**Background**

Hospitals, laboratories and light factories move boxes and parts between rooms all day, mostly by hand trolley. We want an autonomous indoor carrier for 300 kg: a low, flat loading deck on wheels, with a touchscreen and handles for the staff it works among. It sells in the middle of its market, so cost matters but doesn't rule.

**Goals**

- Carry 300 kg at up to 2.5 m/s, and up ramps of 3 degrees. Bear 450 kg at rest.
- Stop fully loaded from top speed within 2.5 m, even if the power fails.
- Offer a clear loading area of at least 750 x 480 mm, no higher than 300 mm.
- Turn round in an aisle 1.5 m wide.
- Cross door sills of 20 mm.
- Drive for two hours, loaded and at full speed, between charges.
- Detect people on all sides. An emergency stop must be in reach from either side and from behind.
- Let staff push it away empty when it is switched off.
- Let one person change the battery with the robot on its wheels.

**Constraints**

- At most 1,100 mm long, 650 mm wide and 1,450 mm high; at most 110 kg without load.
- 48 V, to suit our chargers; at most 1,350 W in steady running.
- The touch panel computer is chosen: 410 x 232 x 26 mm, with VESA MIS-D 75 holes for M4. A standing person must be able to use it.
- People lean and pull: 400 N on a handle and 200 N at the screen's top edge, both forwards, must do no damage.
- Dry indoor floors that are wet-mopped daily.
- 300 robots a year. Processes and suppliers are open.

---

**What the floor and the load ask for**

I budget 80 kg for the robot, but my tally of the pieces comes to about 92 kg, so I size the drive for 390 kg. With 2% rolling drag, a 3 degree ramp takes 390 x 9.81 x (0.0523 + 0.02) = 277 N. On wheels of 203 mm that is 14 N m each. At 2.5 m/s they turn at 235 rpm.

The 1.5 m aisle calls for turning on the spot, so I steer by the speed difference of two drive wheels, with casters at the corners. Turning about the drive axle, the farthest point is the charging contacts at the tail, 635 mm away: a circle of 1.27 m.

The screen needs a mast. In the middle it would leave less than 480 mm of deck on either side, so it goes to the very front. Behind it a rectangle 480 mm wide and about 830 mm long stays clear, as far as the rear stop button's post. The price is an empty robot that is easily pitched forwards.

**Keeping the drive wheels on the ground**

Two fixed wheels among four casters lose their grip on the first hollow. Pressing them down with springs fails too. The brakes' 630 N needs about 1,050 N on the wheels at a friction of 0.6, and the whole empty robot weighs 905 N: the springs would lift it off its casters. The grip has to grow with the load.

So each side gets a rocker, with the drive wheel 65 mm behind its pivot and a front caster 187 mm ahead. With the caster trailing by 26 mm, the wheel takes 161/226 = 71% of the rocker's load. The load's centre lies 231 mm behind the pivots, and the rear casters roll 526 mm behind them. Loaded, the two drive wheels carry about 1,170 N of payload and 490 N of the robot. The rear casters are sprung, so a bump under one takes less load off a drive wheel.

Rockers alone would let the empty tail lift when someone leans on the mast. A spring plunger over each nose, preloaded to 9.5 mm x 19.8 N/mm = 188 N, resists that. It stands 0.6 mm clear, so on a level floor it takes nothing from the wheel. A stronger spring would take more grip away on a step.

The rockers are milled from 40 mm 6061 and swing on flanged bronze bushes. With 450 kg on deck each takes about 1.6 kN from its wheel and caster, on average 86 mm outside the wall. On the 20 mm pivot shaft that is 138 N m, or 175 MPa, so it is tempered 42CrMo4.

**A motor inside the wheel**

Gearmotors inboard of the wheels would need the 206 mm between the frame walls, where the servo drive, computer and battery lie in line. I put a direct-drive motor in each hub instead. Rated at 20 N m, with an air gap of 146.5 mm mean diameter and a stack of 43 mm, it needs 13.8 kPa of shear. Its 50 N m peak gives the pair 985 N of push.

The tyre runs between a 6006 and a 6004 bearing. The fixed C45 axle, 28 mm with a 16 mm bore for the leads, sees about 1.1 kN at 51.5 mm with 450 kg on deck: some 30 MPa at the rocker's face. A spring-applied brake of 32 N m sits in each hub. The pair's 630 N stops 390 kg from 2.5 m/s in 1.9 m.

**Deck, gap and mast**

Two lidars, at nose and tail, look out through a gap between skirts and deck, so the deck stands on six posts of 30 mm. The gap is open from 204 mm to the light strip at 231 mm. The tyres reach 203 mm and must rise further on a bump, so two moulded caps cover them.

The deck is a 5 mm 6061 plate welded to bars and ribs, 270 mm high. At 450 kg the middle bar takes about 1,850 N over 450 mm between its posts: 104 N m on 40 x 20 mm, or 39 MPa. Even all 4,400 N spread along it would give 93 MPa, under the 115 MPa or so that 6061-T6 keeps beside a weld.

The rear stop button stands on a post at the tail, a square tube of 50 mm that is welded to the plate over a rib of 50 x 20 mm. Someone who pulls at the button with 400 N puts 196 N m on it, or 24 MPa in the tube and 59 MPa in the rib.

The mast is an aluminium extrusion of 204 x 66 mm, because one die gives the screw ports and the handles' seats along its whole length. A forward pull of 400 N, 634 mm above the deck, is 254 N m and loads each rear M8 with about 2.2 kN. The screen's centre is at 1,182 mm, leaning back 17 degrees.

**Making 300 a year**

Most pieces need no tooling beyond drill jigs: frame plates are laser-cut from 6 and 12 mm 6061, cross beams and deck bars are sawn from flat bar, and hubs are turned. The skirts are 2 mm 5052, laser-cut flat and rolled, so the plan uses only flats and two radii. The main exceptions are the mast's die and simple moulds for the screen's hood, the wheel caps and the rubber side flaps. I buy motors, brakes, casters, lidars, battery, servo drive and computers; the two circuit boards are our own.

Power leads keep mostly to one side bay and signal leads to the other, with a splash guard between each bay and its wheel. Motor leads leave through the axle and make a slack loop inside the frame. Deck and mast leads cross the gap in one plug.

The frame's walls and floor are joined first, then come the electronics, cross beams, rear casters, rockers with their hub motors, cover and skirts. The deck, with its mast, is lowered onto the posts and bolted from below; front casters, screen and battery follow. For service, two screws free the rear panel and two more the battery strap, and the 9.5 kg pack slides out by its handle. The fuses are less handy, behind the left skirt.

**Check against the brief**

The model that follows still lacks four changes named here: larger rear casters, sensing near the floor and in the hidden sectors, ballast, and a speed limit down ramps. It can't be released without them.

- 300 kg, 2.5 m/s and the ramp: met by the motors, 14 of 20 N m, or 15 with the ballast named below. The casters' maker must confirm their 250 kg at 2.5 m/s, to EN 12533, as common ones are rated only up to 1.1 m/s. 450 kg at rest: met by calculation, 175 of some 750 MPa in the pivot shaft, and at worst 93 of 115 MPa in the deck's middle bar.
- Stopping: 1.9 m on the level, or 2.0 m with the ballast, which leaves 0.5 m for the brakes to close; to be tested. Down a 3 degree ramp 200 N of the brakes' 630 N only hold the slope, and from 2.5 m/s it would take about 2.8 m. So down ramps the control must hold it to 2 m/s, which isn't in the model yet and even at 410 kg takes 820/420 = 1.95 m once the brakes have closed; this stop must be tested too.
- Loading area and height: met, about 830 x 480 mm at 270 mm, between the mast and the stop button's post. Aisle: met, 1.27 m.
- Size: met, 995 x 551 x 1,293 mm over contacts, lenses and screen. Mass: about 92 kg, which is over my budget, and at least 105 kg with the ballast; to be weighed against the 110 kg with all the changes in.
- Sills of 20 mm: missed. From rest, the payload's 1,300 N on the rear casters needs 1,300 x 1.89 = 2,460 N of push, against 985 N. About 6 mm is realistic loaded from rest, and perhaps 19 mm at a slow run. Rear casters of 100 mm would stand taller and sweep over 80 mm where the skirts are only 73 mm from the swivels, so their saddles must get shallower, and swivels and skirts move out within the size allowed. The front pair has no height to spare and stays at 75 mm, but bears under half as much. From rest, with the robot's own weight counted, the new rear pair would still need about 1,500 x 1.33 = 2,000 N and the front pair about 670 x 1.89 = 1,270 N, so a sill must be taken at a slow run. That must be worked out and tested loaded; if it fails, both pairs of casters must grow, as the drive wheels' grip of about 0.6 x 1,660 = 1,000 N leaves stronger motors no use.
- Two hours: 960 Wh over about 190 W at the wheels, losses and 145 W of electronics and brakes gives some 2.5 hours; to be tested.
- 1,350 W at 48 V: about 1,300 W with both motors at their rating; to be tested.
- Detection: missed for anyone lying on the floor, otherwise to be tested. Each front post hides about 8 degrees from the front lidar and each tail post 12 from the rear one, and there is no bumper. They miss anyone lying below 204 mm, so safety-rated sensing must cover that zone and the hidden sectors. The lidars' own rating isn't shown either; ISO 3691-4 asks for PL d. Stop buttons: met from either side, with one on each side of the hood at 1,100 mm. Met from behind, with one on the tail's post at 760 mm, as a standing person would have to stoop to the one in the rear panel, 152 mm above the floor.
- Pushing when off: met, as the release button feeds the brakes directly and rolling takes only about 0.02 x 905 = 18 N. With a flat pack the locked wheels would only skid, at about 0.6 x 490 = 294 N, so a reserve battery of 29 Wh under the computer feeds the button then. The two brakes draw 44 W, which it gives for 29/44 = 0.66 hours.
- Battery change: met, with four screws and three plugs.
- Screen: met, on VESA 75. It suits a standing person too: its centre, at 1,182 mm, is over 200 mm below a small woman's eyes, at about 1,400 mm.
- Handle and screen loads: met for strength, missed for the empty robot's balance. The handle's screws see about 2.1 kN each, where an M6 of class 8.8 bears some 9 kN, and the screen's steel bracket 120 of 235 MPa. But 400 N at the handles is 362 N m and 200 N at the screen 259 N m, while the empty robot holds only some 258 N m about its front casters' wheels, so it would tip first. I estimate that about 150 N already pitches the empty frame onto its buffers. At least 104/(9.81 x 0.8) = 13.3 kg of ballast must go low in the tail; with the frame pitched it takes more, to be worked out within the less than 18 kg left for ballast, casters and sensing.
- Mopping: to be tested. The boards stand 8 mm above the floor plate, but it has air slots.
- Middle price: not costed; the parts must be priced for 300 a year before release.

design.py (build123d, millimetres) builds the pieces and their assembly, and ends with product, the parts list, where each made piece names the folder of its shop programs. Its other words: bodies: what moves as one, the first standing still; joins: how the copies of a body hold; joints: a tree, each at 0 in the pose drawn; stops: copies that meet at the end of a range; followers: pushed along until they touch; rolls: how it runs on the floor; springs: their two ends; cables: drawn only; order: each copy with the way it comes from, and how far; show: about six seconds of the product at work; along: threaded on before the wire is fixed; bends: pressed aside as the other moves; carries: the load of its use; yearly: how many are made in a year; spec: the ratings, loads, sizes and flows of such a product; drives: what moves each axis; tools: tool points with their payload. Part 1 of 4:

FILE: design.py
"""Autonomous carrier for 300 kg: a flat deck over a differential drive, with a mast, two handles and a touchscreen. It faces -y."""

import functools
import math
from collections import namedtuple

from build123d import *


UP, DOWN, FORE, AFT, PORT, STARBOARD = (0, 0, 1), (0, 0, -1), (0, -1, 0), (0, 1, 0), (1, 0, 0), (-1, 0, 0)
SIDES = (1, -1)  # left, right
ON_BASE = (Align.CENTER, Align.CENTER, Align.MIN)
HANGING = (Align.CENTER, Align.CENTER, Align.MAX)
PITCH = {3: 0.5, 4: 0.7, 5: 0.8, 6: 1, 8: 1.25}  # ISO metric coarse
CORE = {3: 2.5, 4: 3.3, 5: 4.2, 6: 5, 8: 6.8}
CLEARANCE = {3: 3.4, 4: 4.5, 5: 5.5, 6: 6.6, 8: 9}
SINK = 2.24  # head of ISO 10642 over its size
LEAD_IN = 0.5
PRESS = 0.06
SEAT_TIGHT = 0.02  # N7, for outer rings that turn; they go in with retaining compound, as the warm aluminium grows by as much
GLUE_GAP = 0.3
SLIDE = 0.02  # g6, for inner rings that stand still
CLINCH_HOLE = 6.4  # for a clinch nut M5


def sin(degrees):
    return math.sin(math.radians(degrees))


def cos(degrees):
    return math.cos(math.radians(degrees))


# Body in plan: each end is a flat, two bows and two corners
LENGTH, WIDTH = 960, 550
BOW_R, BOW_ANGLE, CORNER_R = 450, 20, 85
LINK = 5  # flat between two rolled bends
END_FLAT = WIDTH - 2 * (BOW_R * sin(BOW_ANGLE) + LINK * cos(BOW_ANGLE) + CORNER_R * (1 - sin(BOW_ANGLE)))
CORNER_Y = LENGTH / 2 - BOW_R * (1 - cos(BOW_ANGLE)) - LINK * sin(BOW_ANGLE) - CORNER_R * cos(BOW_ANGLE)

# Skirts and lights
SKIRT_T, SKIRT_BOTTOM, SKIRT_TOP = 2, 34, 204
FRONT_SEAM, SEAM = -366, 0.8
PANEL_ANGLE, PANEL_SCREW_X, PANEL_PIN_D = 8, 28, 6  # the rear panel's share of each bow, and its fixings
RELIEF_FROM, RELIEF_TO, RELIEF = -325, 257, 2
TAB_Y, TAB_W, TAB_TAPER, TAB_BOTTOM, TAB_R = -42, 204, 8, 8, 8
FLAP_LAP, FLAP_BACKED = 22, 8  # the tab is a rubber flap that gives way to a sill
WINDOW_W, WINDOW_H, WINDOW_Z, WINDOW_LAP, WINDOW_T = 98, 24, 177, 6, 2
BADGE_W, BADGE_H, BADGE_R, BADGE_T, BADGE_Z = 62, 60, 8, 1.5, 107
LENS_H, LENS_T, LENS_PROUD, LENS_FROM = 13, 4, 0.5, 13
FRONT_LENS_Z, FRONT_LENS_ANGLE, REAR_LENS_Z, REAR_LENS_LEG = 122, 65, 145, 52
LAMP_H, LAMP_T = 10, 3
GLOW_W, GLOW_H, GLOW_DROP = 6, 16, 9
LUG_T, LUG_W, LUG_FOOT, LUG_RISE, LUG_HOLE = 2, 18, 36, 25, 25
END_LUG_X, SIDE_LUG_YS, LUG_STAGGER = 35, (80, 140), 10
GUSSET_EAR = 38
STAY_T, STAY_R, STAY_FOOT, STAY_REACH, STAY_ARM, STAY_KNEE, STAY_TOE, STAY_DROP = 3, 7, 20, 58, 14, 35, 10, 128

# Deck
DECK_TOP, DECK_T, RIM_H, RIM_T = 270, 5, 30, 3
BAR_W, BAR_H, BAR_LS = 40, 20, {"Front": 524, "Middle": 524, "Tail": 480}
RIB_X, RIB_WALL = 110, 2
FOOT_W, FOOT_T, FOOT_FRONT = 210, 15, -472
WAY_W, WAY_D, WAY_Y = 56, 40, -432  # cable way into the mast
BAR_Z = DECK_TOP - DECK_T - BAR_H
ROWS = {"Front": (200, -360), "Middle": (225, 176), "Tail": (135, 380)}  # posts
FRONT_Y, MIDDLE_Y, TAIL_Y = (y for _, y in ROWS.values())
POST_D = 30
SPIGOT_D, SPIGOT_L, POST_SOCKET, POST_BORE = 15.8, 6, 16, 10  # the bolts' play in the bores takes up the welded deck's errors
STOP_POST_W, STOP_POST_T, STOP_POST_Y, STOP_POST_TOP, STOP_POST_BUTTON = 50, 3, 447, 800, 760  # the rear stop button, at hand height
STOP_POST_RIB, STOP_POST_WAY, DECK_LOOP_YS = 68, (440, 16), (-230, -50, 130, 280)  # the rib under its post, and its lead's way through and under the deck

# Mast, handles and screen
MAST_W, MAST_D, MAST_R, MAST_Y, MAST_TOP, MAST_WALL = 204, 66, 16, -440, 1072, 3
PORT_X, PORT_Y, BOSS_W = 76, 23.5, 15  # screw ports of the extrusion
SEAT_W, SEAT_T = 30, 6  # a wide head on each rear boss takes the handle's leverage
HANDLE_D, HANDLE_X, HANDLE_Z, HANDLE_SPAN, HANDLE_R = 30, 213, 904, 220, 30
HANDLE_WALL, HANDLE_ROOT, HANDLE_PLAY, HANDLE_PLUG_D, HANDLE_PLUG_L = 2.5, 60, 0.4, 24.7, 30
HANDLE_HOLE = 32.5  # takes a bent span that is 2 mm off
PANEL_HOLE, SMALL_PANEL_HOLE = 22.3, 16.2  # IEC 60947-5-1 panel holes
BUTTON_ZS = (965, 925)  # start and brake release, on the right side of the mast, under the thumb of the hand that holds the handle
HOOD_STOP = (5, 22)  # a stop button on each side of the hood, clear of the load: aft of the mast's middle, and over the cap
STOP_LEAD_X, STOP_LEAD_D, STOP_LEAD_HOLE = 78, 4, 9
CAP_T = 6
SCREEN_W, SCREEN_H, SCREEN_R, SCREEN_EDGE, SCREEN_T = 410, 232, 14, 14, 26
SCREEN_Y, SCREEN_Z, SCREEN_TILT = -457, 1182, 17
GLASS_W, GLASS_H, GLASS_T, GLASS_ROOM, EYE_D = 364, 190, 2, 1, 5
VESA = 75  # VESA MIS-D 75, M4
BRACKET_T, BRACKET_W, BRACKET_REACH, BRACKET_HEEL, BRACKET_SCREW_X = 6, 124, 52, -413, 49
SOCKET_X, SOCKET_DROP, SLOT_W, SLOT_D, SLOT_Y = 22, 62, 66, 18, -430
NOTCH_W, NOTCH_FROM, NOTCH_R = 54, -433, 3  # the bracket's foot slides round the two leads
HOOD_T, HOOD_TOP, HOOD_SEAT, HOOD_BORE, HOOD_R, DRAFT = 2.5, 58, 2.5, 8, 5, 1
CAP_TOP = MAST_TOP + CAP_T
SCREEN = Location((0, SCREEN_Y, SCREEN_Z), (90 - SCREEN_TILT, 0, 0))

# Frame
FLOOR_Z, FLOOR_T, FLOOR_X, NOSE_X, TONGUE_X, TONGUE_Y = 40, 6, 118, 98, 55, 470
WING_X, WING_FROM, WING_TO = 265, -22, 166
GUARD_T, GUARD_Y, GUARD_XS, GUARD_FOOT, GUARD_SCREW_X = 1.5, -20, (116, 270), 18, 60
WALL_X, WALL_T, WALL_FRONT, WALL_REAR, WALL_TOP, ARCH_Y, ARCH_Z = 103, 12, -452, 400, 198, -305, 100
WALL_WINDOWS, WINDOW_R, TRIM_T = ((65, 124, 150, 100), (260, 122, 120, 100)), 14, 1.5  # y, z, length, height; the cables cross in the first
FLOOR_SCREW_YS, COVER_SCREW_YS = (-285, -110, 60, 230, 385), (-410, -200, 60, 270)
NOSE_Y, NOSE_TOP, NOSE_SCREW_ZS, NOSE_SCREW_X, LAMP_WAY_X = -440, 191, (120, 170), 75, 70
BEAM_W, BEAM_H, BEAM_L, BEAM_SCREW_Y = 40, 25, 524, 10
COVER_T, COVER_GAP = 1.5, 1
ARCH_T, ARCH_ROOM, ARCH_FLANGE = 2, 5, 8  # the caps over the drive wheels leave room for the buffers' stroke, and end 2 mm under the scan plane
HUMP_W = 115  # a low hump in each cap takes the hub, which is wider than its tyre
TAIL_T, TAIL_R, TAIL_W, TAIL_LEG, TAIL_SCREW_X, TAIL_SCREW_Z = 3, 7, 120, 25, 48, 180
FLOOR_TOP, WALL_MID, WALL_OUT = FLOOR_Z + FLOOR_T, WALL_X + WALL_T / 2, WALL_X + WALL_T
BEAM_Z, BEAM_MID, COVER_TOP = WALL_TOP - BEAM_H, WALL_TOP - BEAM_H / 2, WALL_TOP + COVER_T
SKIRT_X = WIDTH / 2 - SKIRT_T
LUG_X, END_LUG_Y = SKIRT_X - LUG_HOLE, LENGTH / 2 - SKIRT_T - LUG_HOLE

# Casters: twin wheels of 75, plate 112 square with holes on 92 x 92
CASTER_H, CASTER_PLATE, CASTER_PLATE_T, CASTER_HOLES = 123, 112, 6, 92
CASTER_D, CASTER_W, CASTER_TWIN, CASTER_TRAIL = 75, 23, 41, 26
FRONT_CASTER, REAR_CASTER = (175, -382), (200, 305)

# The rear pair is sprung, so that a bump under one of them doesn't unload a drive wheel: plate 105 x 80 with holes on 86 x 61
SPRUNG_PLATE, SPRUNG_HOLES, SWING_PIN, SWING = (105, 80), (86, 61), (24, 45), 12
SADDLE_T, SADDLE_R, SADDLE_BOLT_X = 6, 15, 38
SADDLE_SPAN, SADDLE_Y = TAIL_Y - MIDDLE_Y - BEAM_W, (MIDDLE_Y + TAIL_Y) / 2
SADDLE_BOLT_XS = (REAR_CASTER[0] - SADDLE_BOLT_X, REAR_CASTER[0])

# Rockers: the pivot lies near the axle, which so takes 71% of its load
# A preloaded plunger stands just clear of each nose: it holds the empty tail down, takes no load off the wheel on a level floor, and leaves it its grip on a step
WHEEL_D, AXLE_Y, PIVOT_Y = 203, -130, -195
ROCK_NOSE, ROCK = 5.5, 7  # the caster climbs 27 and the wheel 22; the nose's buffer meets before the skirt can touch the floor
AXLE_Z = WHEEL_D / 2
ROCKER_T, ROCKER_BACK, ROCKER_BELLY, NOSE_T, ROCKER_TAIL = 40, 32, -22, 13, 34
PIVOT_D, PIVOT_SEAT_D, PIVOT_BODY_D, PIVOT_PLAY = 20, 22, 25, 0.04
BUSH_D, BUSH_L, BUSH_FLANGE_D, BUSH_FLANGE_T, END_FLOAT = 23, 15, 30, 1.5, 0.2  # ISO 3547 flanged bush
THRUST_T, WASHER_T = 3, 1.6  # ISO 7089 M20 and M8
SHIM_T = 1  # DIN 988, picked from 0.1 to 2 to leave the end float
PAD_T, PAD_SCREW_Y, CLAMP_T, CLAMP_GAP, CLAMP_SCREWS = 12, 28, 12, 0.5, (13, 22)
BUMPER_D, BUMPER_H, BUMPER_Y = 20, 20, 85
STOP_L, STOP_W, STOP_H, STOP_SCREW_Y = 45, 50, 20, 14
SPRING_ARM, SPRING_LEDGE, SPRING_BLOCK_Z, THRUST_HEAD = 68, 18, 177, 4.4
SPRING_WIRE, SPRING_D, SPRING_COILS, SPRING_FREE = 4, 32, 6, 57
PLUNGER_D, PLUNGER_FOOT, PLUNGER_GAP, PLUNGER_STROKE, PLUNGER_WASHER = 10, 3, 0.6, 8, (5.3, 15, 1.2)  # ISO 7093 M5
GUIDE_D, GUIDE_L, GUIDE_FLANGE, GUIDE_SEAT_D, GUIDE_SEAT_L = 23, 28, 2, 13, 5
WASHER_BORE, GUIDE_SHORT = 16, 0.5  # the plunger's washer lands on the floor of a counterbore in the block, clear of the guide
ARM, NOSE_ARM, PAD_TOP = AXLE_Y - PIVOT_Y, FRONT_CASTER[1] - PIVOT_Y, CASTER_H + PAD_T - AXLE_Z
ROCKER_X = WALL_OUT + SHIM_T + THRUST_T + END_FLOAT / 2 + BUSH_FLANGE_T + ROCKER_T / 2
ROCKER_OUT, ROCKER_NOSE = ROCKER_X + ROCKER_T / 2, PAD_TOP + NOSE_T
PIVOT_END = ROCKER_OUT + BUSH_FLANGE_T + END_FLOAT / 2
STOP_Z = AXLE_Z + (BUMPER_Y + BUMPER_D / 2) * sin(ROCK) + (ROCKER_BACK + BUMPER_H) * cos(ROCK)
STOP_Y, SPRING_Y = PIVOT_Y + BUMPER_Y - 4, PIVOT_Y - SPRING_ARM
SPRING_Z = AXLE_Z + SPRING_LEDGE + THRUST_HEAD + PLUNGER_GAP + PLUNGER_FOOT
SPRING_FITTED = SPRING_BLOCK_Z - GUIDE_FLANGE - SPRING_Z

# Hub motor, along its axle outward from the rocker's face
TYRE_FROM, TYRE_W, RIM_D = 24, 55, 174
INNER_BEARING, OUTER_BEARING = (30, 38, 55, 12, 13), (20, 27, 42, 89, 12)  # 6006 and 6004, both C3: bore, inner ring, outside, place, width
AXLE_END, AXLE_D, AXLE_FLAT, AXLE_BORE, AXLE_COLLAR = -42, 28, 12.5, 16, 36
LEAD_SLOT_W, LEAD_SLOT_FROM, LEAD_SLOT_TO = 12, 27, 54
KEY_W, KEY_H, KEY_L, KEY_SUNK, KEY_TOP = 8, 7, 20, 4, 18.3  # DIN 6885 A 8 x 7 x 20
CARRIER_D, CARRIER_SHOULDER_D, CARRIER_CUP, CARRIER_FROM, CARRIER_TO = 108, 112, 100, 57, 79
STATOR_D, ROTOR_BORE, ROTOR_D, STACK_FROM, STACK_TO, WINDING, COIL_R = 146, 147, 158, 27, 70, 5, 64  # 20 N m is 13.8 kPa in the air gap
BRAKE_D, BRAKE_BORE, BRAKE_PCD, BRAKE_FROM, BRAKE_TO, BRAKE_LEAD_AT = 140, 74, 84, 77, 99, (-38, 21)
DISC_D, DISC_FROM, DISC_T, BRAKE_GAP = 118, 92, 4, 0.2  # the disc floats on its spline; the brake's own spacers set the gap
SPLINE_D, SPLINE_TEETH, SPLINE_TOOTH, SPLINE_BORE, SPLINE_PCD, SPLINE_FROM = 66, 18, 5, 50, 58, 88
BEARING_FLOAT = 0.15  # the hub's screws can't load one bearing against the other
HUB_FROM, HUB_TO, HUB_COVER_T, HUB_SPIGOT, HUB_BOSS_D, HUB_CAP_D, HUB_PCD = 17, 102, 4, 2, 66, 36, 166
SEAL_D, SEAL_FROM, SEAL_W = 42, 5, 6  # DIN 3760 30 x 42 x 6
ENCODER_R, ENCODER_EAR = 35.5, 11
SHOULDER, HUB_FLANGE, HUB_END, ENCODER_FROM = sum(INNER_BEARING[3:]), HUB_FROM - HUB_COVER_T, HUB_TO + HUB_COVER_T, HUB_FROM + HUB_SPIGOT
KEY_Z = (CARRIER_FROM + CARRIER_TO) / 2
TRACK_X = ROCKER_OUT + TYRE_FROM + TYRE_W / 2

# Electrics
BATTERY, BATTERY_GRIP = (190, 300, 116), (110, 32, 72)  # it slides out by its handle through the rear panel's opening: span, reach, height
RAIL, RAIL_T, RAIL_L, RAIL_PLAY, RAIL_SCREW = 25, 6, 280, 1, (16, 120)
FOAM, FOAM_FITTED = (100, 26, 8), 6
BATTERY_STOP, BATTERY_STOP_T, BATTERY_STOP_L, BATTERY_STOP_SCREW = 40, 5, 120, (40, 24)
STRAP_T, STRAP_W, STRAP_Z = 5, 36, 88
DRIVE, DRIVE_Y, DRIVE_SCREWS = (150, 96, 32), 10, (82, 30)
RESISTOR, RESISTOR_Y, RESISTOR_SCREW = (120, 40, 20), -160, 67
RESERVE, RESERVE_Y, RESERVE_SCREW, RESERVE_PORT = (110, 48, 48), -245, 62, (40, 14)  # under the computer's plate, clear of the air slots
SHELF, SHELF_Y, SHELF_LEG, SHELF_SCREWS = (190, 130, 5), -280, 60, (88, 58)
COMPUTER, COMPUTER_SCREWS = (140, 110, 45), (77, 30)
CONTACTOR, CONTACTOR_AT, CONTACTOR_SCREW = (50, 40, 55), (190, 20), 32
RELAY, RELAY_AT, RELAY_SCREW = (110, 50, 60), (-192, 26), 62
SPEAKER_D, SPEAKER_Y, SPEAKER_SCREW = 50, -395, 32
POWER_BOARD, POWER_AT, CONTROL_BOARD, CONTROL_AT = (140, 120), (194, 104), (100, 80), (-185, 105)
BOARD_T, BOARD_LEG, BOARD_INSET, MAIN_FUSE = 1.6, 8, 5, (-16, -48)
POWER_PLUGS = {
    "battery": (-45, -48), "drive": (14, -48), "precharge": (45, -52), "dock": (61, -34), "socket": (61, -15), "switch": (-22, -13), "release": (-39, -13),
    "left brake": (-63, -13), "right brake": (-63, -25), "reserve": (-63, -37), "relay": (-45, 53), "control": (-15, 53), "computer": (15, 53), "screen": (45, 53),
}
CONTROL_PLUGS = {"supply": (38, 22), "drive": (38, -26), "battery": (38, -10), "computer": (36, 6), "relay": (12, -33), "deck": (-10, -33), "front left": (-24, -33), "front right": (-40, -20), "rear left": (-10, 33), "rear right": (-26, 33)}
ANTENNA_AT, ANTENNA_D, ANTENNA_H = (170, 90), 40, 8
LIDAR_Y, LIDAR_D, LIDAR_H, LIDAR_BASE, LIDAR_SCREWS, LIDAR_PLUG = -436, 58, 41, 9, 20, 18  # a second one looks aft from the tail
LIDAR_PLATE, LIDAR_PLATE_SCREW = (100, 62, 5), 41
CAMERA, CAMERA_SCREW = (90, 25, 25), 22.5
DECK_SOCKET, DECK_SOCKET_Z, DECK_SOCKET_SCREW, DECK_PLUG = (56, 20, 30), 176, 34, (52, 18, 28)
BLOCK, BLOCK_Z, BLOCK_PAD, BLOCK_SCREWS = (118, 60, 10), 95, (88, 50, 20), (52, 22)  # the contacts stand out beyond the stop button, so that a dock meets them first
CONTACT, CONTACT_Z, CONTACT_SCREW = (72, 12, 6), 13, 24
CONTACT_WASHER = (4.3, 9, 0.5)  # DIN 137 M4: keeps the charge leads' lugs pressed when the block shrinks or creeps
TAIL_BUTTON_Z, TAIL_BUTTON_X = 152, 47
PHASE_LEADS = [(3.6, 3.9, -3.9), (3.6, 4.6, 0), (3.6, 3.9, 3.9)]  # three cores of 2.5 mm2: diameter, and place in the axle's bore
ENCODER_LEAD, BRAKE_LEAD, SCREEN_LEAD_D = (6, -3.4, -2.2), (3.5, -2.6, 3.6), 4  # 8 x 0.14 mm2 screened, and 2 x 0.25 mm2
TIE_FOOT, TIE_Y, PHASE_BUNDLE, WIRE_LOOP, LOOP_Z, WALL_LOOP_YS, INNER_LOOP_Y = 18, -62, 8.6, (44, 26), 147, (165, 335), -200
SHELF_TOP, BOARD_TOP = FLOOR_TOP + SHELF_LEG + SHELF[2], FLOOR_TOP + BOARD_LEG + BOARD_T
LIDAR_Z = NOSE_TOP + LIDAR_PLATE[2]
BATTERY_Y, BATTERY_Z, RAIL_X = WALL_REAR - FOAM_FITTED - BATTERY[1] / 2, FLOOR_TOP + RAIL_T, BATTERY[0] / 2 + RAIL_PLAY + RAIL_T
BATTERY_STOP_Y = BATTERY_Y - BATTERY[1] / 2 - FOAM_FITTED - BATTERY_STOP_T
DECK_SOCKET_Y = FRONT_Y - (BEAM_W + DECK_SOCKET[1]) / 2


# Patterns, holes, folded strips and turned contours

Holes = namedtuple("Holes", "points along d depth tap sink ream blind", defaults=(0, 0, False, False))
Strip = namedtuple("Strip", "start heading folds")  # a fold is a length, or (angle, radius); the metal lies on its left


def corners(x, y, centre=(0, 0)):
    return [(centre[0] + i * x, centre[1] + j * y) for i in SIDES for j in SIDES]


def circle_of(count, diameter, first=0):
    return [(diameter / 2 * cos(first + 360 * k / count), diameter / 2 * sin(first + 360 * k / count)) for k in range(count)]


def level(points, z):
    return [(x, y, z) for x, y in points]


def tapped(size, points, along, depth, blind=True):
    return Holes(points, along, CORE[size], depth, tap=size, blind=blind)


def passing(size, points, along, depth, sunk=False):
    return Holes(points, along, CLEARANCE[size], depth, sink=SINK * size * sunk)


def facing(point, way):
    return Location(Plane(origin=point, z_dir=way))


def drilled_depth(holes):
    return holes.depth + 3 * PITCH.get(holes.tap, 0) if holes.blind else holes.depth


def drill(*patterns):
    """Cuts patterns of holes from the part that is being built."""
    for holes in patterns:
        radius = (holes.tap or holes.d) / 2
        with Locations(*[facing(point, holes.along) for point in holes.points]):
            Cylinder(radius, holes.depth, align=ON_BASE, mode=Mode.SUBTRACT)
            if holes.sink:
                Cone(holes.sink / 2, radius, holes.sink / 2 - radius, align=ON_BASE, mode=Mode.SUBTRACT)
            if holes.blind:
                Cylinder(holes.d / 2, drilled_depth(holes), align=ON_BASE, mode=Mode.SUBTRACT)
                with Locations((0, 0, drilled_depth(holes))):
                    Cone(holes.d / 2, 0, 0.3 * holes.d, align=ON_BASE, mode=Mode.SUBTRACT)


def stations(strip, inset=0):
    """Point and heading at both ends of every fold, on a line that runs inset to the left."""
    at, heading = Vector(strip.start), strip.heading
    found = [(at, heading)]
    for fold in strip.folds:
        angle, reach = (fold[0], 2 * fold[1] * abs(sin(fold[0] / 2))) if isinstance(fold, tuple) else (0, fold)
        at, heading = at + Vector(cos(heading + angle / 2), sin(heading + angle / 2)) * reach, heading + angle
        found.append((at, heading))
    return [(at + Vector(-sin(heading), cos(heading)) * inset, heading) for at, heading in found]


def trace(strip, inset):
    marks = stations(strip, inset)
    for (a, heading), (b, _), fold in zip(marks, marks[1:], strip.folds):
        if isinstance(fold, tuple):
            TangentArc(a, b, tangent=(cos(heading), sin(heading)))
        else:
            Line(a, b)


def band(strip, near, far):
    """The section of a folded strip, between two insets."""
    with BuildSketch() as section:
        with BuildLine():
            trace(strip, near)
            trace(strip, far)
            for end in (0, -1):
                Line(stations(strip, near)[end][0], stations(strip, far)[end][0])
        make_face()
    return section.sketch


END_FOLDS = [(90 - BOW_ANGLE, CORNER_R), LINK, (BOW_ANGLE, BOW_R), END_FLAT, (BOW_ANGLE, BOW_R), LINK, (90 - BOW_ANGLE, CORNER_R)]


def plan(inset):
    """The body's outline from above."""
    with BuildSketch() as outline:
        with BuildLine():
            trace(Strip((-WIDTH / 2, -CORNER_Y), -90, [*END_FOLDS, 2 * CORNER_Y] * 2), inset)
        make_face()
    return outline.sketch


def contour(steps, end, inside=False):
    """Radius and height along a turned face, from steps of (z, diameter), with a lead-in on every outside corner."""
    way, points = (-1 if inside else 1), []
    for k, (z, d) in enumerate(steps):
        before, after = (way * (d - steps[n][1]) / 2 if 0 <= n < len(steps) else 9 for n in (k - 1, k + 1))
        to = steps[k + 1][0] if k + 1 < len(steps) else end
        first, last = min(LEAD_IN, 0.6 * before), min(LEAD_IN, 0.6 * after)
        points += [(d / 2 - way * first, z), (d / 2, z + first)] if first > 0 else [(d / 2, z)]
        points += [(d / 2, to - last), (d / 2 - way * last, to)] if last > 0 else [(d / 2, to)]
    return points


def half_section(outside, inside=None):
    with BuildSketch(Plane.XZ) as section:
        with BuildLine():
            Polyline(*outside, *(inside or [(0, outside[0][1]), (0, outside[-1][1])])[::-1], close=True)
        make_face()
    return section.sketch


# Frame


def inset_corners(size, centre=(0, 0)):
    return corners(size[0] / 2 - BOARD_INSET, size[1] / 2 - BOARD_INSET, centre)


WALL_FEET = [(s * WALL_MID, y) for s in SIDES for y in FLOOR_SCREW_YS] + [(s * NOSE_SCREW_X, NOSE_Y) for s in SIDES]
LOW_LUGS = [(s * LUG_X, y) for s in SIDES for y in SIDE_LUG_YS] + [(s * END_LUG_X, -END_LUG_Y) for s in SIDES]
PANEL_PINS = [(s * END_LUG_X, END_LUG_Y) for s in SIDES]
RAIL_FEET = corners(RAIL_X - RAIL_SCREW[0], RAIL_SCREW[1], (0, BATTERY_Y))
BATTERY_STOP_FEET = [(s * BATTERY_STOP_SCREW[0], BATTERY_STOP_Y + BATTERY_STOP_SCREW[1]) for s in SIDES]
GUARD_MID, GUARD_W, GUARD_HOLE_Y = sum(GUARD_XS) / 2, GUARD_XS[1] - GUARD_XS[0], GUARD_FOOT - 7
GUARD_FEET = [(s * GUARD_MID + t * GUARD_SCREW_X, GUARD_Y + GUARD_HOLE_Y) for s in SIDES for t in SIDES]
SHELF_FEET = corners(*SHELF_SCREWS, (0, SHELF_Y))
BOARD_FEET = inset_corners(POWER_BOARD, POWER_AT) + inset_corners(CONTROL_BOARD, CONTROL_AT)
UNIT_FEET = corners(*DRIVE_SCREWS, (0, DRIVE_Y)) + [(x + s * reach, y) for (x, y), reach in ((CONTACTOR_AT, CONTACTOR_SCREW), (RELAY_AT, RELAY_SCREW), ((0, SPEAKER_Y), SPEAKER_SCREW), ((0, RESISTOR_Y), RESISTOR_SCREW), ((0, RESERVE_Y), RESERVE_SCREW)) for s in SIDES]
FLOOR_HOLES = [
    passing(6, level(WALL_FEET, 0), UP, FLOOR_T, sunk=True),
    Holes(level(PANEL_PINS, 0), UP, PANEL_PIN_D, FLOOR_T, ream=True),
    tapped(5, level(LOW_LUGS, 0), UP, FLOOR_T, blind=False),
    tapped(4, level(SHELF_FEET + UNIT_FEET + GUARD_FEET + RAIL_FEET + BATTERY_STOP_FEET, 0), UP, FLOOR_T, blind=False),
    tapped(3, level(BOARD_FEET, 0), UP, FLOOR_T, blind=False),
]


def make_floor():
    half = [(TONGUE_X, -TONGUE_Y), (NOSE_X, WALL_FRONT), (NOSE_X, ARCH_Y), (FLOOR_X, ARCH_Y), (FLOOR_X, WING_FROM), (WING_X, WING_FROM), (WING_X, WING_TO), (FLOOR_X, WING_TO), (FLOOR_X, WALL_REAR), (TONGUE_X, TONGUE_Y)]
    with BuildPart() as floor:
        with BuildSketch() as outline:
            Polygon(*half, *[(-x, y) for x, y in half[::-1]], align=None)
            fillet(outline.vertices(), 6)
            with Locations((0, SPEAKER_Y), *[(x, SPEAKER_Y + y) for x, y in circle_of(6, 30)]):
                Circle(4, mode=Mode.SUBTRACT)
            with Locations((0, SHELF_Y - 25), (0, BATTERY_Y - 50), (0, BATTERY_Y + 50)):  # air for the computer and the battery
                with GridLocations(22, 0, 6, 1):
                    SlotOverall(70, 8, rotation=90, mode=Mode.SUBTRACT)
        extrude(amount=FLOOR_T)
        drill(*FLOOR_HOLES)
    return floor.part


BLOCK_SCREW_PLACES = [(y + s * STOP_SCREW_Y, z + STOP_H / 2) for y, z in ((STOP_Y, STOP_Z), (SPRING_Y, SPRING_BLOCK_Z)) for s in SIDES]
WALL_HOLES = [
    Holes([(-WALL_T / 2, PIVOT_Y, AXLE_Z)], PORT, PIVOT_SEAT_D, WALL_T, ream=True),
    passing(6, [(-WALL_T / 2, NOSE_Y, z) for z in NOSE_SCREW_ZS], PORT, WALL_T),
    tapped(6, [(-WALL_T / 2, y, z) for y, z in BLOCK_SCREW_PLACES], PORT, WALL_T, blind=False),
    tapped(6, [(0, WALL_REAR, STRAP_Z)], FORE, 17),
    tapped(6, [(0, y, FLOOR_TOP) for y in FLOOR_SCREW_YS], UP, 16),
    tapped(6, [(0, y + s * BEAM_SCREW_Y, BEAM_Z) for _, y in ROWS.values() for s in SIDES], DOWN, 17),
    tapped(4, [(0, y, WALL_TOP) for y in COVER_SCREW_YS], DOWN, 10),
]


def make_side_wall():
    with BuildPart() as wall:
        with BuildSketch(Plane.YZ) as outline:
            Polygon((WALL_FRONT, WALL_TOP), (WALL_FRONT, ARCH_Z), (ARCH_Y - 20, ARCH_Z), (ARCH_Y, FLOOR_TOP), (WALL_REAR, FLOOR_TOP), (WALL_REAR, WALL_TOP), align=None)
            fillet(outline.vertices().filter_by(lambda v: v.X < WALL_REAR or v.Y < WALL_TOP), 6)
            with Locations(*[(y, WALL_TOP) for _, y in ROWS.values()]):
                Rectangle(BEAM_W + 0.6, 2 * BEAM_H, mode=Mode.SUBTRACT)
            for y, z, length, height in (*WALL_WINDOWS, (AXLE_Y, AXLE_Z, 44, 48)):
                with Locations((y, z)):
                    RectangleRounded(length, height, WINDOW_R, mode=Mode.SUBTRACT)
        extrude(amount=WALL_T / 2, both=True)
        drill(*WALL_HOLES)
    return wall.part


FRONT_WALL_HOLES = [
    *[tapped(6, [(s * WALL_X, 0, z) for z in NOSE_SCREW_ZS], (-s, 0, 0), 15) for s in SIDES],
    tapped(6, [(s * NOSE_SCREW_X, 0, FLOOR_TOP) for s in SIDES], UP, 16),
    tapped(4, [(s * LIDAR_PLATE_SCREW, 0, NOSE_TOP) for s in SIDES], DOWN, 10),
    passing(3, [(s * CAMERA_SCREW, -WALL_T / 2, WINDOW_Z) for s in SIDES], AFT, WALL_T),
]


def make_front_wall():
    with BuildPart() as wall:
        with BuildSketch(Plane.XZ):
            with Locations((0, (FLOOR_TOP + NOSE_TOP) / 2)):
                Rectangle(2 * WALL_X, NOSE_TOP - FLOOR_TOP)
            with Locations((0, FRONT_LENS_Z - 12)):
                RectangleRounded(2 * LAMP_WAY_X + 10, 70, 14, mode=Mode.SUBTRACT)
            with Locations((0, WINDOW_Z - 4)):  # the camera's plug
                Circle(9, mode=Mode.SUBTRACT)
        extrude(amount=WALL_T / 2, both=True)
        drill(*FRONT_WALL_HOLES)
    return wall.part


HIGH_LUGS = {"Front": (-LUG_STAGGER, LUG_STAGGER), "Middle": (0,), "Tail": (-LUG_STAGGER,)}


def beam_holes(row):
    x = ROWS[row][0]
    holes = [
        Holes([(s * x, 0, BEAM_H) for s in SIDES], DOWN, POST_SOCKET, SPIGOT_L + 1, sink=POST_SOCKET + 2 * LEAD_IN, blind=True),
        Holes([(s * x, 0, 0) for s in SIDES], UP, POST_BORE, BEAM_H - SPIGOT_L),
        passing(6, level(corners(WALL_MID, BEAM_SCREW_Y), BEAM_H), DOWN, BEAM_H, sunk=True),
        passing(6, [(s * LUG_X, y, BEAM_H) for s in SIDES for y in HIGH_LUGS[row]], DOWN, BEAM_H),  # round an M5, so that the seams can be set
    ]
    if row == "Front":
        holes.append(tapped(4, [(s * DECK_SOCKET_SCREW, -BEAM_W / 2, BEAM_H / 2) for s in SIDES], AFT, 11))
    else:
        holes.append(passing(8, [(s * x, -BEAM_W / 2, BEAM_H / 2) for s in SIDES for x in SADDLE_BOLT_XS], AFT, BEAM_W))
    if row == "Tail":
        holes.append(tapped(5, [(s * TAIL_SCREW_X, BEAM_W / 2, TAIL_SCREW_Z - BEAM_Z) for s in SIDES], FORE, 15))
    return holes


def cross_beam(row):
    with BuildPart() as beam:
        Box(BEAM_L, BEAM_W, BEAM_H, align=ON_BASE)
        drill(*beam_holes(row))
    return beam.part


def make_front_beam():
    return cross_beam("Front")


def make_middle_beam():
    return cross_beam("Middle")


def make_tail_beam():
    return cross_beam("Tail")


SADDLE_LEG = WALL_TOP - 1 - CASTER_H
SADDLE = Strip((-SADDLE_SPAN / 2, SADDLE_LEG), -90, [SADDLE_LEG - SADDLE_R, (90, SADDLE_R), SADDLE_SPAN - 2 * SADDLE_R, (90, SADDLE_R), SADDLE_LEG - SADDLE_R])
SPRUNG_BOLTS = corners(SPRUNG_HOLES[0] / 2, SPRUNG_HOLES[1] / 2)
SADDLE_HOLES = [passing(8, [(x, s * SADDLE_SPAN / 2, BEAM_MID - CASTER_H) for x in (-SADDLE_BOLT_X, 0, SADDLE_BOLT_X)], (0, -s, 0), SADDLE_T) for s in SIDES]  # one piece serves both sides
SADDLE_FOOT_HOLES = [passing(8, [(x, y + REAR_CASTER[1] - SADDLE_Y, 0) for x, y in SPRUNG_BOLTS], UP, SADDLE_T)]


def make_caster_saddle():
    with BuildPart() as saddle:
        with BuildSketch(Plane.YZ):
            add(band(SADDLE, 0, SADDLE_T))
        extrude(amount=SPRUNG_PLATE[0] / 2, both=True)
        drill(*SADDLE_HOLES, *SADDLE_FOOT_HOLES)
    return saddle.part


GUARD = Strip((GUARD_FOOT, GUARD_T), 180, [GUARD_FOOT - 2 * GUARD_T, (-90, GUARD_T), WALL_TOP - FLOOR_TOP - 1 - 2 * GUARD_T])
GUARD_HOLES = [passing(4, [(s * GUARD_SCREW_X, GUARD_HOLE_Y, 0) for s in SIDES], UP, GUARD_T)]


def make_splash_guard():
    """Shuts a side bay off from its drive wheel, from the floor to the cover and from the wall to the skirt."""
    with BuildPart() as guard:
        with BuildSketch(Plane.YZ):
            add(band(GUARD, 0, GUARD_T))
        extrude(amount=GUARD_W / 2, both=True)
        drill(*GUARD_HOLES)
    return guard.part


TAIL_FROM, TAIL_TO = TAIL_Y + BEAM_W / 2, LENGTH / 2 - SKIRT_T
TAIL_BRACKET = Strip((TAIL_TO, LIDAR_Z - TAIL_LEG), 90, [TAIL_LEG - TAIL_R, (90, TAIL_R), TAIL_TO - TAIL_FROM - 2 * TAIL_R, (90, TAIL_R), TAIL_LEG - TAIL_R])
TAIL_HOLES = [
    passing(5, [(s * TAIL_SCREW_X, TAIL_FROM, TAIL_SCREW_Z) for s in SIDES], AFT, TAIL_T),
    Holes([(s * TAIL_SCREW_X, TAIL_TO, TAIL_SCREW_Z) for s in SIDES], FORE, 10, TAIL_T),  # for those screws and their driver
    Holes([(s * PANEL_SCREW_X, TAIL_TO, TAIL_SCREW_Z) for s in SIDES], FORE, CLINCH_HOLE, TAIL_T),
    passing(3, level(corners(LIDAR_SCREWS, LIDAR_SCREWS, (0, -LIDAR_Y)), LIDAR_Z - TAIL_T), UP, TAIL_T, sunk=True),
    Holes([(0, -LIDAR_Y - LIDAR_PLUG, LIDAR_Z)], DOWN, 14, TAIL_T),
]


def make_tail_bracket():
    """Carries the rear lidar and the top of the rear panel."""
    with BuildPart() as bracket:
        with BuildSketch(Plane.YZ):
            add(band(TAIL_BRACKET, 0, TAIL_T))
        extrude(amount=TAIL_W / 2, both=True)
        drill(*TAIL_HOLES)
    return bracket.part


COVER_SCREWS = [(s * WALL_MID, y) for s in SIDES for y in COVER_SCREW_YS]
POSTS = [(s * x, y) for x, y in ROWS.values() for s in SIDES]
ANTENNAS = [(s * ANTENNA_AT[0], ANTENNA_AT[1]) for s in SIDES]
HIGH_SCREWS = [(s * LUG_X, y + step) for row, (_, y) in ROWS.items() for step in HIGH_LUGS[row] for s in SIDES]
ARCH_R, ARCH_W, ARCH_DROP = WHEEL_D / 2 + ARCH_ROOM, TYRE_W + 2 * ARCH_ROOM, COVER_TOP - AXLE_Z - ARM * sin(ROCK)
ARCH_L, ARCH_SPAN = 2 * math.sqrt(ARCH_R ** 2 - (ARCH_DROP - COVER_T) ** 2), 2 * (SKIRT_X - COVER_GAP - TRACK_X)
HUMP_R, WHEEL_BAY_X = RIM_D / 2 + ARCH_ROOM, ROCKER_OUT + HUB_FLANGE - ARCH_ROOM


def make_inner_cover():
    with BuildPart() as cover:
        with BuildSketch():
            add(plan(SKIRT_T + COVER_GAP))
            for points, d in ((POSTS, POST_D + 2), (ANTENNAS, 12.4), (COVER_SCREWS, CLEARANCE[4]), (HIGH_SCREWS, CLEARANCE[6])):
                with Locations(*points):
                    Circle(d / 2, mode=Mode.SUBTRACT)
            with Locations((0, LIDAR_Y), (0, -LIDAR_Y)):
                RectangleRounded(LIDAR_D + 3, LIDAR_D + 3, 10, mode=Mode.SUBTRACT)
            with Locations((0, DECK_SOCKET_Y)):
                RectangleRounded(DECK_SOCKET[0] + 2, DECK_SOCKET[1] + 2, 3, mode=Mode.SUBTRACT)
            with Locations(*[(s * SKIRT_X, AXLE_Y) for s in SIDES]):
                RectangleRounded(2 * (SKIRT_X - WHEEL_BAY_X), ARCH_L, 3, mode=Mode.SUBTRACT)
            with Locations(*[(s * LIDAR_PLATE_SCREW, NOSE_Y) for s in SIDES]):
                Circle(5, mode=Mode.SUBTRACT)
        extrude(amount=COVER_T)
    return cover.part


def arch_body(grow):
    """The room that the tyre and the hub of a raised drive wheel need over the cover, grown by so much; its sides lean in by 5 degrees."""
    lean = math.tan(math.radians(5))
    with BuildPart() as body:
        for reach, width in ((ARCH_R, ARCH_W), (HUMP_R, HUMP_W)):
            radius, half = reach + grow, width / 2 + grow
            with BuildSketch() as section:
                Polygon((-half - reach * lean, 0), (half + reach * lean, 0), (half - grow * lean, radius), (grow * lean - half, radius), align=None)
                fillet(section.vertices().group_by(Axis.Y)[-1], 3 + grow)
            revolve(axis=Axis.X, revolution_arc=180)
        split(bisect_by=Plane.XY.offset(ARCH_DROP))
    return body.part


def make_wheel_arch():
    with BuildPart() as arch:
        with BuildSketch(Plane.XY.offset(ARCH_DROP)):
            RectangleRounded(ARCH_SPAN, ARCH_L + 2 * (ARCH_T + ARCH_FLANGE), 6)
        extrude(amount=ARCH_T)
        add(arch_body(ARCH_T))
        add(arch_body(0), mode=Mode.SUBTRACT)
    return arch.part


def box_tube(width, depth, wall):
    with BuildSketch() as section:
        Rectangle(width, depth)
        Rectangle(width - 2 * wall, depth - 2 * wall, mode=Mode.SUBTRACT)
    return section.sketch


LIDAR_PLATE_HOLES = [
    passing(3, level(corners(LIDAR_SCREWS, LIDAR_SCREWS), 0), UP, LIDAR_PLATE[2], sunk=True),
    passing(4, [(s * LIDAR_PLATE_SCREW, NOSE_Y - LIDAR_Y, 0) for s in SIDES], UP, LIDAR_PLATE[2]),
]


def make_lidar_plate():
    with BuildPart() as plate:
        with BuildSketch():
            RectangleRounded(*LIDAR_PLATE[:2], 6)
            with Locations((0, LIDAR_PLUG)):
                Circle(7, mode=Mode.SUBTRACT)
        extrude(amount=LIDAR_PLATE[2])
        drill(*LIDAR_PLATE_HOLES)
    return plate.part


def make_electronics_plate():
    with BuildPart() as plate:
        with BuildSketch():
            RectangleRounded(*SHELF[:2], 6)
            with Locations(*corners(*SHELF_SCREWS)):
                Circle(CLEARANCE[4] / 2, mode=Mode.SUBTRACT)
        extrude(amount=SHELF[2])
        drill(*SHELF_HOLES)
    return plate.part


SHELF_HOLES = [tapped(4, level(corners(*COMPUTER_SCREWS), 0), UP, SHELF[2], blind=False)]
STRAP_HOLES = [passing(6, [(s * WALL_MID, 0, 0) for s in SIDES], UP, STRAP_T)]


def make_battery_strap():
    """A bar across the ends of the walls, screwed on from behind."""
    with BuildPart() as strap:
        with BuildSketch():
            RectangleRounded(2 * WALL_MID + 22, STRAP_W, 6)
        extrude(amount=STRAP_T)
        drill(*STRAP_HOLES)
    return strap.part


def angle_bar(leg, wall, length, holes):
    """An equal angle along x, with its legs along y and z."""
    with BuildPart() as bar:
        with BuildSketch(Plane.YZ):
            Polygon((0, 0), (leg, 0), (leg, wall), (wall, wall), (wall, leg), (0, leg), align=None)
        extrude(amount=length / 2, both=True)
        drill(*holes)
    return bar.part


RAIL_HOLES = [passing(4, [(s * RAIL_SCREW[1], RAIL_SCREW[0], RAIL_T) for s in SIDES], DOWN, RAIL_T, sunk=True)]
BATTERY_STOP_HOLES = [passing(4, [(s * BATTERY_STOP_SCREW[0], BATTERY_STOP_SCREW[1], BATTERY_STOP_T) for s in SIDES], DOWN, BATTERY_STOP_T, sunk=True)]


def make_battery_rail():
    return angle_bar(RAIL, RAIL_T, RAIL_L, RAIL_HOLES)


def make_battery_stop():
    return angle_bar(BATTERY_STOP, BATTERY_STOP_T, BATTERY_STOP_L, BATTERY_STOP_HOLES)


def make_battery_pad():
    with BuildPart() as pad:
        with BuildSketch():
            RectangleRounded(*FOAM[:2], 6)
        extrude(amount=FOAM[2])
    return pad.part


def bare_board(size):
    with BuildPart() as board:
        with BuildSketch():
            RectangleRounded(*size, 3)
            with Locations(*inset_corners(size)):
                Circle(1.6, mode=Mode.SUBTRACT)
        extrude(amount=BOARD_T)
    return board.part


def make_power_board():
    return bare_board(POWER_BOARD)


def make_control_board():
    return bare_board(CONTROL_BOARD)


# Suspension

PIVOT_HALF = [(WALL_X, PIVOT_SEAT_D + PRESS), (WALL_OUT - LEAD_IN, PIVOT_D - PIVOT_PLAY)]
PIVOT_OUTSIDE = contour([(-PIVOT_END, PIVOT_HALF[1][1]), (-PIVOT_HALF[1][0], PIVOT_HALF[0][1]), (-WALL_X, PIVOT_BODY_D), *PIVOT_HALF], PIVOT_END)
PIVOT_HOLES = [tapped(8, [(0, 0, s * PIVOT_END)], (0, 0, -s), 16) for s in SIDES]


def make_pivot_shaft():
    with BuildPart() as shaft:
        revolve(half_section(PIVOT_OUTSIDE), Axis.Z)
        drill(*PIVOT_HOLES)
    return shaft.part


CLAMP_FACE = CLAMP_GAP - AXLE_FLAT
ROCKER_HOLES = [
    tapped(8, [(0, NOSE_ARM + s * PAD_SCREW_Y, PAD_TOP) for s in SIDES], UP, NOSE_T, blind=False),
    tapped(6, [(0, BUMPER_Y, ROCKER_BACK)], DOWN, 12),
    tapped(6, level(corners(*CLAMP_SCREWS, (0, ARM)), CLAMP_FACE), UP, 15),
    tapped(8, [(0, -SPRING_ARM, SPRING_LEDGE)], DOWN, 15),
]


def make_rocker():
    tip, neck, tail = NOSE_ARM - PAD_SCREW_Y - 14, NOSE_ARM + CASTER_PLATE / 2 + 10, ARM + ROCKER_TAIL
    underside = [(tip, PAD_TOP), (neck, PAD_TOP), (neck + 12, 2), (-20, ROCKER_BELLY), (14, ROCKER_BELLY), (ARM - ROCKER_TAIL - 4, CLAMP_FACE), (tail, CLAMP_FACE)]
    back = [(tail, ROCKER_BACK), (30, ROCKER_BACK), (0, SPRING_LEDGE), (neck + 29, SPRING_LEDGE), (neck + 16, ROCKER_NOSE), (tip, ROCKER_NOSE)]
    with BuildPart() as rocker:
        with BuildSketch(Plane.YZ) as side:
            Polygon(*underside, *back, align=None)
            fillet(side.vertices().filter_by_position(Axis.X, neck, ARM), 10)
            fillet(side.vertices().group_by(Axis.X)[0] + side.vertices().group_by(Axis.X)[-1], 3)
            with Locations((ARM, -AXLE_D / 2)):  # the axle's bed
                SlotCenterToCenter(AXLE_D, AXLE_D, rotation=90, mode=Mode.SUBTRACT)
            Circle(BUSH_D / 2, mode=Mode.SUBTRACT)
        extrude(amount=ROCKER_T / 2, both=True)
        chamfer([e for e in rocker.edges().filter_by(GeomType.CIRCLE) if abs(e.radius - BUSH_D / 2) < 0.01], LEAD_IN)
        drill(*ROCKER_HOLES)
    return rocker.part


PAD_HOLES = [
    tapped(8, level(corners(CASTER_HOLES / 2, CASTER_HOLES / 2), 0), UP, PAD_T, blind=False),
    passing(8, [(ROCKER_X - FRONT_CASTER[0], s * PAD_SCREW_Y, 0) for s in SIDES], UP, PAD_T, sunk=True),
    tapped(6, [(0, 0, PAD_T)], DOWN, PAD_T, blind=False),
]


def make_caster_pad():
    with BuildPart() as pad:
        with BuildSketch():
            RectangleRounded(CASTER_PLATE, CASTER_PLATE, 10)
        extrude(amount=PAD_T)
        drill(*PAD_HOLES)
    return pad.part


CLAMP_HOLES = [passing(6, level(corners(*CLAMP_SCREWS), 0), UP, CLAMP_T)]


def make_axle_clamp():
    with BuildPart() as clamp:
        with BuildSketch():
            RectangleRounded(ROCKER_T - 0.4, 2 * CLAMP_SCREWS[1] + 18, 4)
        extrude(amount=CLAMP_T)
        drill(*CLAMP_HOLES)
    return clamp.part

STOP_HOLES = [passing(6, [(STOP_L / 2, s * STOP_SCREW_Y, STOP_H / 2) for s in SIDES], STARBOARD, STOP_L, sunk=True)]
GUIDE_X = ROCKER_X - WALL_OUT - STOP_L / 2
SPRING_BLOCK_HOLES = [*STOP_HOLES, Holes([(GUIDE_X, 0, 0)], UP, GUIDE_SEAT_D, GUIDE_SEAT_L, sink=GUIDE_SEAT_D + 2 * LEAD_IN, ream=True)]
COUNTERBORE = Holes([(GUIDE_X, 0, STOP_H)], DOWN, WASHER_BORE, STOP_H - GUIDE_SEAT_L)


def wall_block(holes):
    with BuildPart() as block:
        Box(STOP_L, STOP_W, STOP_H, align=ON_BASE)
        drill(*holes)
    return block.part


def make_stop_block():
    return wall_block(STOP_HOLES)


def make_spring_block():
    return wall_block([COUNTERBORE, *SPRING_BLOCK_HOLES])


PLUNGER_TOP, GUIDE_TOP = SPRING_FITTED + GUIDE_FLANGE + GUIDE_SEAT_L, GUIDE_FLANGE + GUIDE_SEAT_L - GUIDE_SHORT
GUIDE_OUTSIDE = contour([(-GUIDE_L, GUIDE_D), (0, SPRING_D), (GUIDE_FLANGE, GUIDE_SEAT_D + PRESS)], GUIDE_TOP)
GUIDE_INSIDE = contour([(-GUIDE_L, PLUNGER_D)], GUIDE_TOP, inside=True)
PLUNGER_OUTSIDE = contour([(-PLUNGER_FOOT, SPRING_D), (0, GUIDE_D), (SPRING_FITTED - GUIDE_L - PLUNGER_STROKE, PLUNGER_D - 0.1)], PLUNGER_TOP)
PLUNGER_HOLES = [tapped(5, [(0, 0, PLUNGER_TOP)], DOWN, 12)]


def make_spring_guide():
    with BuildPart() as guide:
        revolve(half_section(GUIDE_OUTSIDE, GUIDE_INSIDE), Axis.Z)
    return guide.part


def make_spring_plunger():
    """It hangs in the block by a screw and washer on its stem, so the spring's preload clamps the guide in its seat."""
    with BuildPart() as plunger:
        revolve(half_section(PLUNGER_OUTSIDE), Axis.Z)
        drill(*PLUNGER_HOLES)
    return plunger.part


def make_rocker_spring():
    return make_ring(SPRING_D - 2 * SPRING_WIRE, SPRING_D, SPRING_FITTED)


# Hub motor

AXLE_TIP = sum(OUTER_BEARING[3:])
AXLE_OUTSIDE = contour([(AXLE_END, AXLE_D - 0.08), (1, INNER_BEARING[0] - SLIDE), (SHOULDER + BEARING_FLOAT, AXLE_COLLAR), (CARRIER_FROM, INNER_BEARING[0] + PRESS), (CARRIER_TO, OUTER_BEARING[1] - 1), (OUTER_BEARING[3], OUTER_BEARING[0] - SLIDE)], AXLE_TIP)
AXLE_INSIDE = [(AXLE_BORE / 2 + LEAD_IN, AXLE_END), (AXLE_BORE / 2, AXLE_END + LEAD_IN), (AXLE_BORE / 2, LEAD_SLOT_TO - 4), (0, LEAD_SLOT_TO - 4 + 0.3 * AXLE_BORE), (0, AXLE_TIP)]
AXLE_HOLES = [tapped(8, [(0, 0, AXLE_TIP)], DOWN, 12)]  # for the mandrel that guides the magnets over the stator


def make_axle():
    with BuildPart() as axle:
        revolve(half_section(AXLE_OUTSIDE, AXLE_INSIDE), Axis.Z)
        with Locations((0, -AXLE_FLAT - 5, -ROCKER_T / 2)):  # the flat that the clamp presses on
            Box(AXLE_D, 10, ROCKER_T, mode=Mode.SUBTRACT)
        with BuildSketch(Plane.YZ):
            with Locations((0, (LEAD_SLOT_FROM + LEAD_SLOT_TO) / 2)):
                SlotOverall(LEAD_SLOT_TO - LEAD_SLOT_FROM, LEAD_SLOT_W, rotation=90)
        extrude(amount=AXLE_D, both=True, mode=Mode.SUBTRACT)
        with BuildSketch(Plane.YZ.offset(INNER_BEARING[0] / 2 - KEY_SUNK)):
            with Locations((0, KEY_Z)):
                SlotOverall(KEY_L, KEY_W, rotation=90)
        extrude(amount=KEY_H, mode=Mode.SUBTRACT)
        drill(*AXLE_HOLES)
    return axle.part


CARRIER_OUTSIDE = contour([(STACK_FROM, CARRIER_D + PRESS), (STACK_TO, CARRIER_SHOULDER_D), (BRAKE_FROM, BRAKE_BORE - 0.1)], CARRIER_TO)
CARRIER_INSIDE = contour([(STACK_FROM, CARRIER_CUP), (CARRIER_FROM, INNER_BEARING[0])], CARRIER_TO, inside=True)
BRAKE_SCREWS, ENCODER_SCREWS = circle_of(4, BRAKE_PCD, 45), [(-ENCODER_R, s * ENCODER_EAR) for s in SIDES]
CARRIER_HOLES = [
    passing(5, level(BRAKE_SCREWS, BRAKE_FROM), DOWN, BRAKE_FROM - CARRIER_FROM),
    Holes([(*BRAKE_LEAD_AT, BRAKE_FROM)], DOWN, 6, BRAKE_FROM - CARRIER_FROM),  # the brake's lead, beside the encoder's head
    tapped(3, level(ENCODER_SCREWS, CARRIER_FROM), UP, 8),
]


def make_stator_carrier():
    with BuildPart() as carrier:
        revolve(half_section(CARRIER_OUTSIDE, CARRIER_INSIDE), Axis.Z)
        with Locations((KEY_TOP / 2, 0, KEY_Z)):
            Box(KEY_TOP, KEY_W, CARRIER_TO - CARRIER_FROM, mode=Mode.SUBTRACT)
        drill(*CARRIER_HOLES)
    return carrier.part


HUB_OUTSIDE = contour([(HUB_FROM, RIM_D), (TYRE_FROM + TYRE_W, RIM_D + 2), (TYRE_FROM + TYRE_W + 4, RIM_D)], HUB_TO)
HUB_INSIDE = contour([(HUB_FROM, ROTOR_D), (STACK_TO, ROTOR_D - 4), (STACK_TO + 4, ROTOR_D)], HUB_TO, inside=True)
HUB_SCREWS, SPLINE_SCREWS = circle_of(6, HUB_PCD), circle_of(4, SPLINE_PCD, 45)
HUB_HOLES = [tapped(4, level(HUB_SCREWS, HUB_FROM), UP, 12), tapped(4, level(HUB_SCREWS, HUB_TO), DOWN, 12)]


def make_hub():
    with BuildPart() as hub:
        revolve(half_section(HUB_OUTSIDE, HUB_INSIDE), Axis.Z)
        drill(*HUB_HOLES)
    return hub.part


HUB_COVER_OUTSIDE = contour([(SEAL_FROM - 1, HUB_BOSS_D), (HUB_FLANGE, RIM_D), (HUB_FROM, ROTOR_D - 0.06), (ENCODER_FROM, HUB_BOSS_D)], SHOULDER)
HUB_COVER_INSIDE = contour([(SEAL_FROM - 1, SEAL_D), (INNER_BEARING[3], INNER_BEARING[2] - SEAT_TIGHT)], SHOULDER, inside=True)
HUB_COVER_HOLES = [passing(4, level(HUB_SCREWS, HUB_FLANGE), UP, HUB_COVER_T)]


def make_hub_cover():
    with BuildPart() as cover:
        revolve(half_section(HUB_COVER_OUTSIDE, HUB_COVER_INSIDE), Axis.Z)
        drill(*HUB_COVER_HOLES)
    return cover.part


SPLINE_SEAT = HUB_TO - HUB_SPIGOT
OUTER_COVER_OUTSIDE = contour([(SPLINE_FROM - 1, SPLINE_BORE - 0.06), (SPLINE_SEAT, ROTOR_D - 0.06), (HUB_TO, RIM_D)], HUB_END)
OUTER_COVER_INSIDE = contour([(SPLINE_FROM - 1, OUTER_BEARING[2] - SEAT_TIGHT), (AXLE_TIP, HUB_CAP_D)], HUB_END, inside=True)
OUTER_COVER_HOLES = [passing(4, level(HUB_SCREWS, HUB_END), DOWN, HUB_COVER_T), passing(4, level(SPLINE_SCREWS, HUB_END), DOWN, HUB_END - SPLINE_SEAT)]
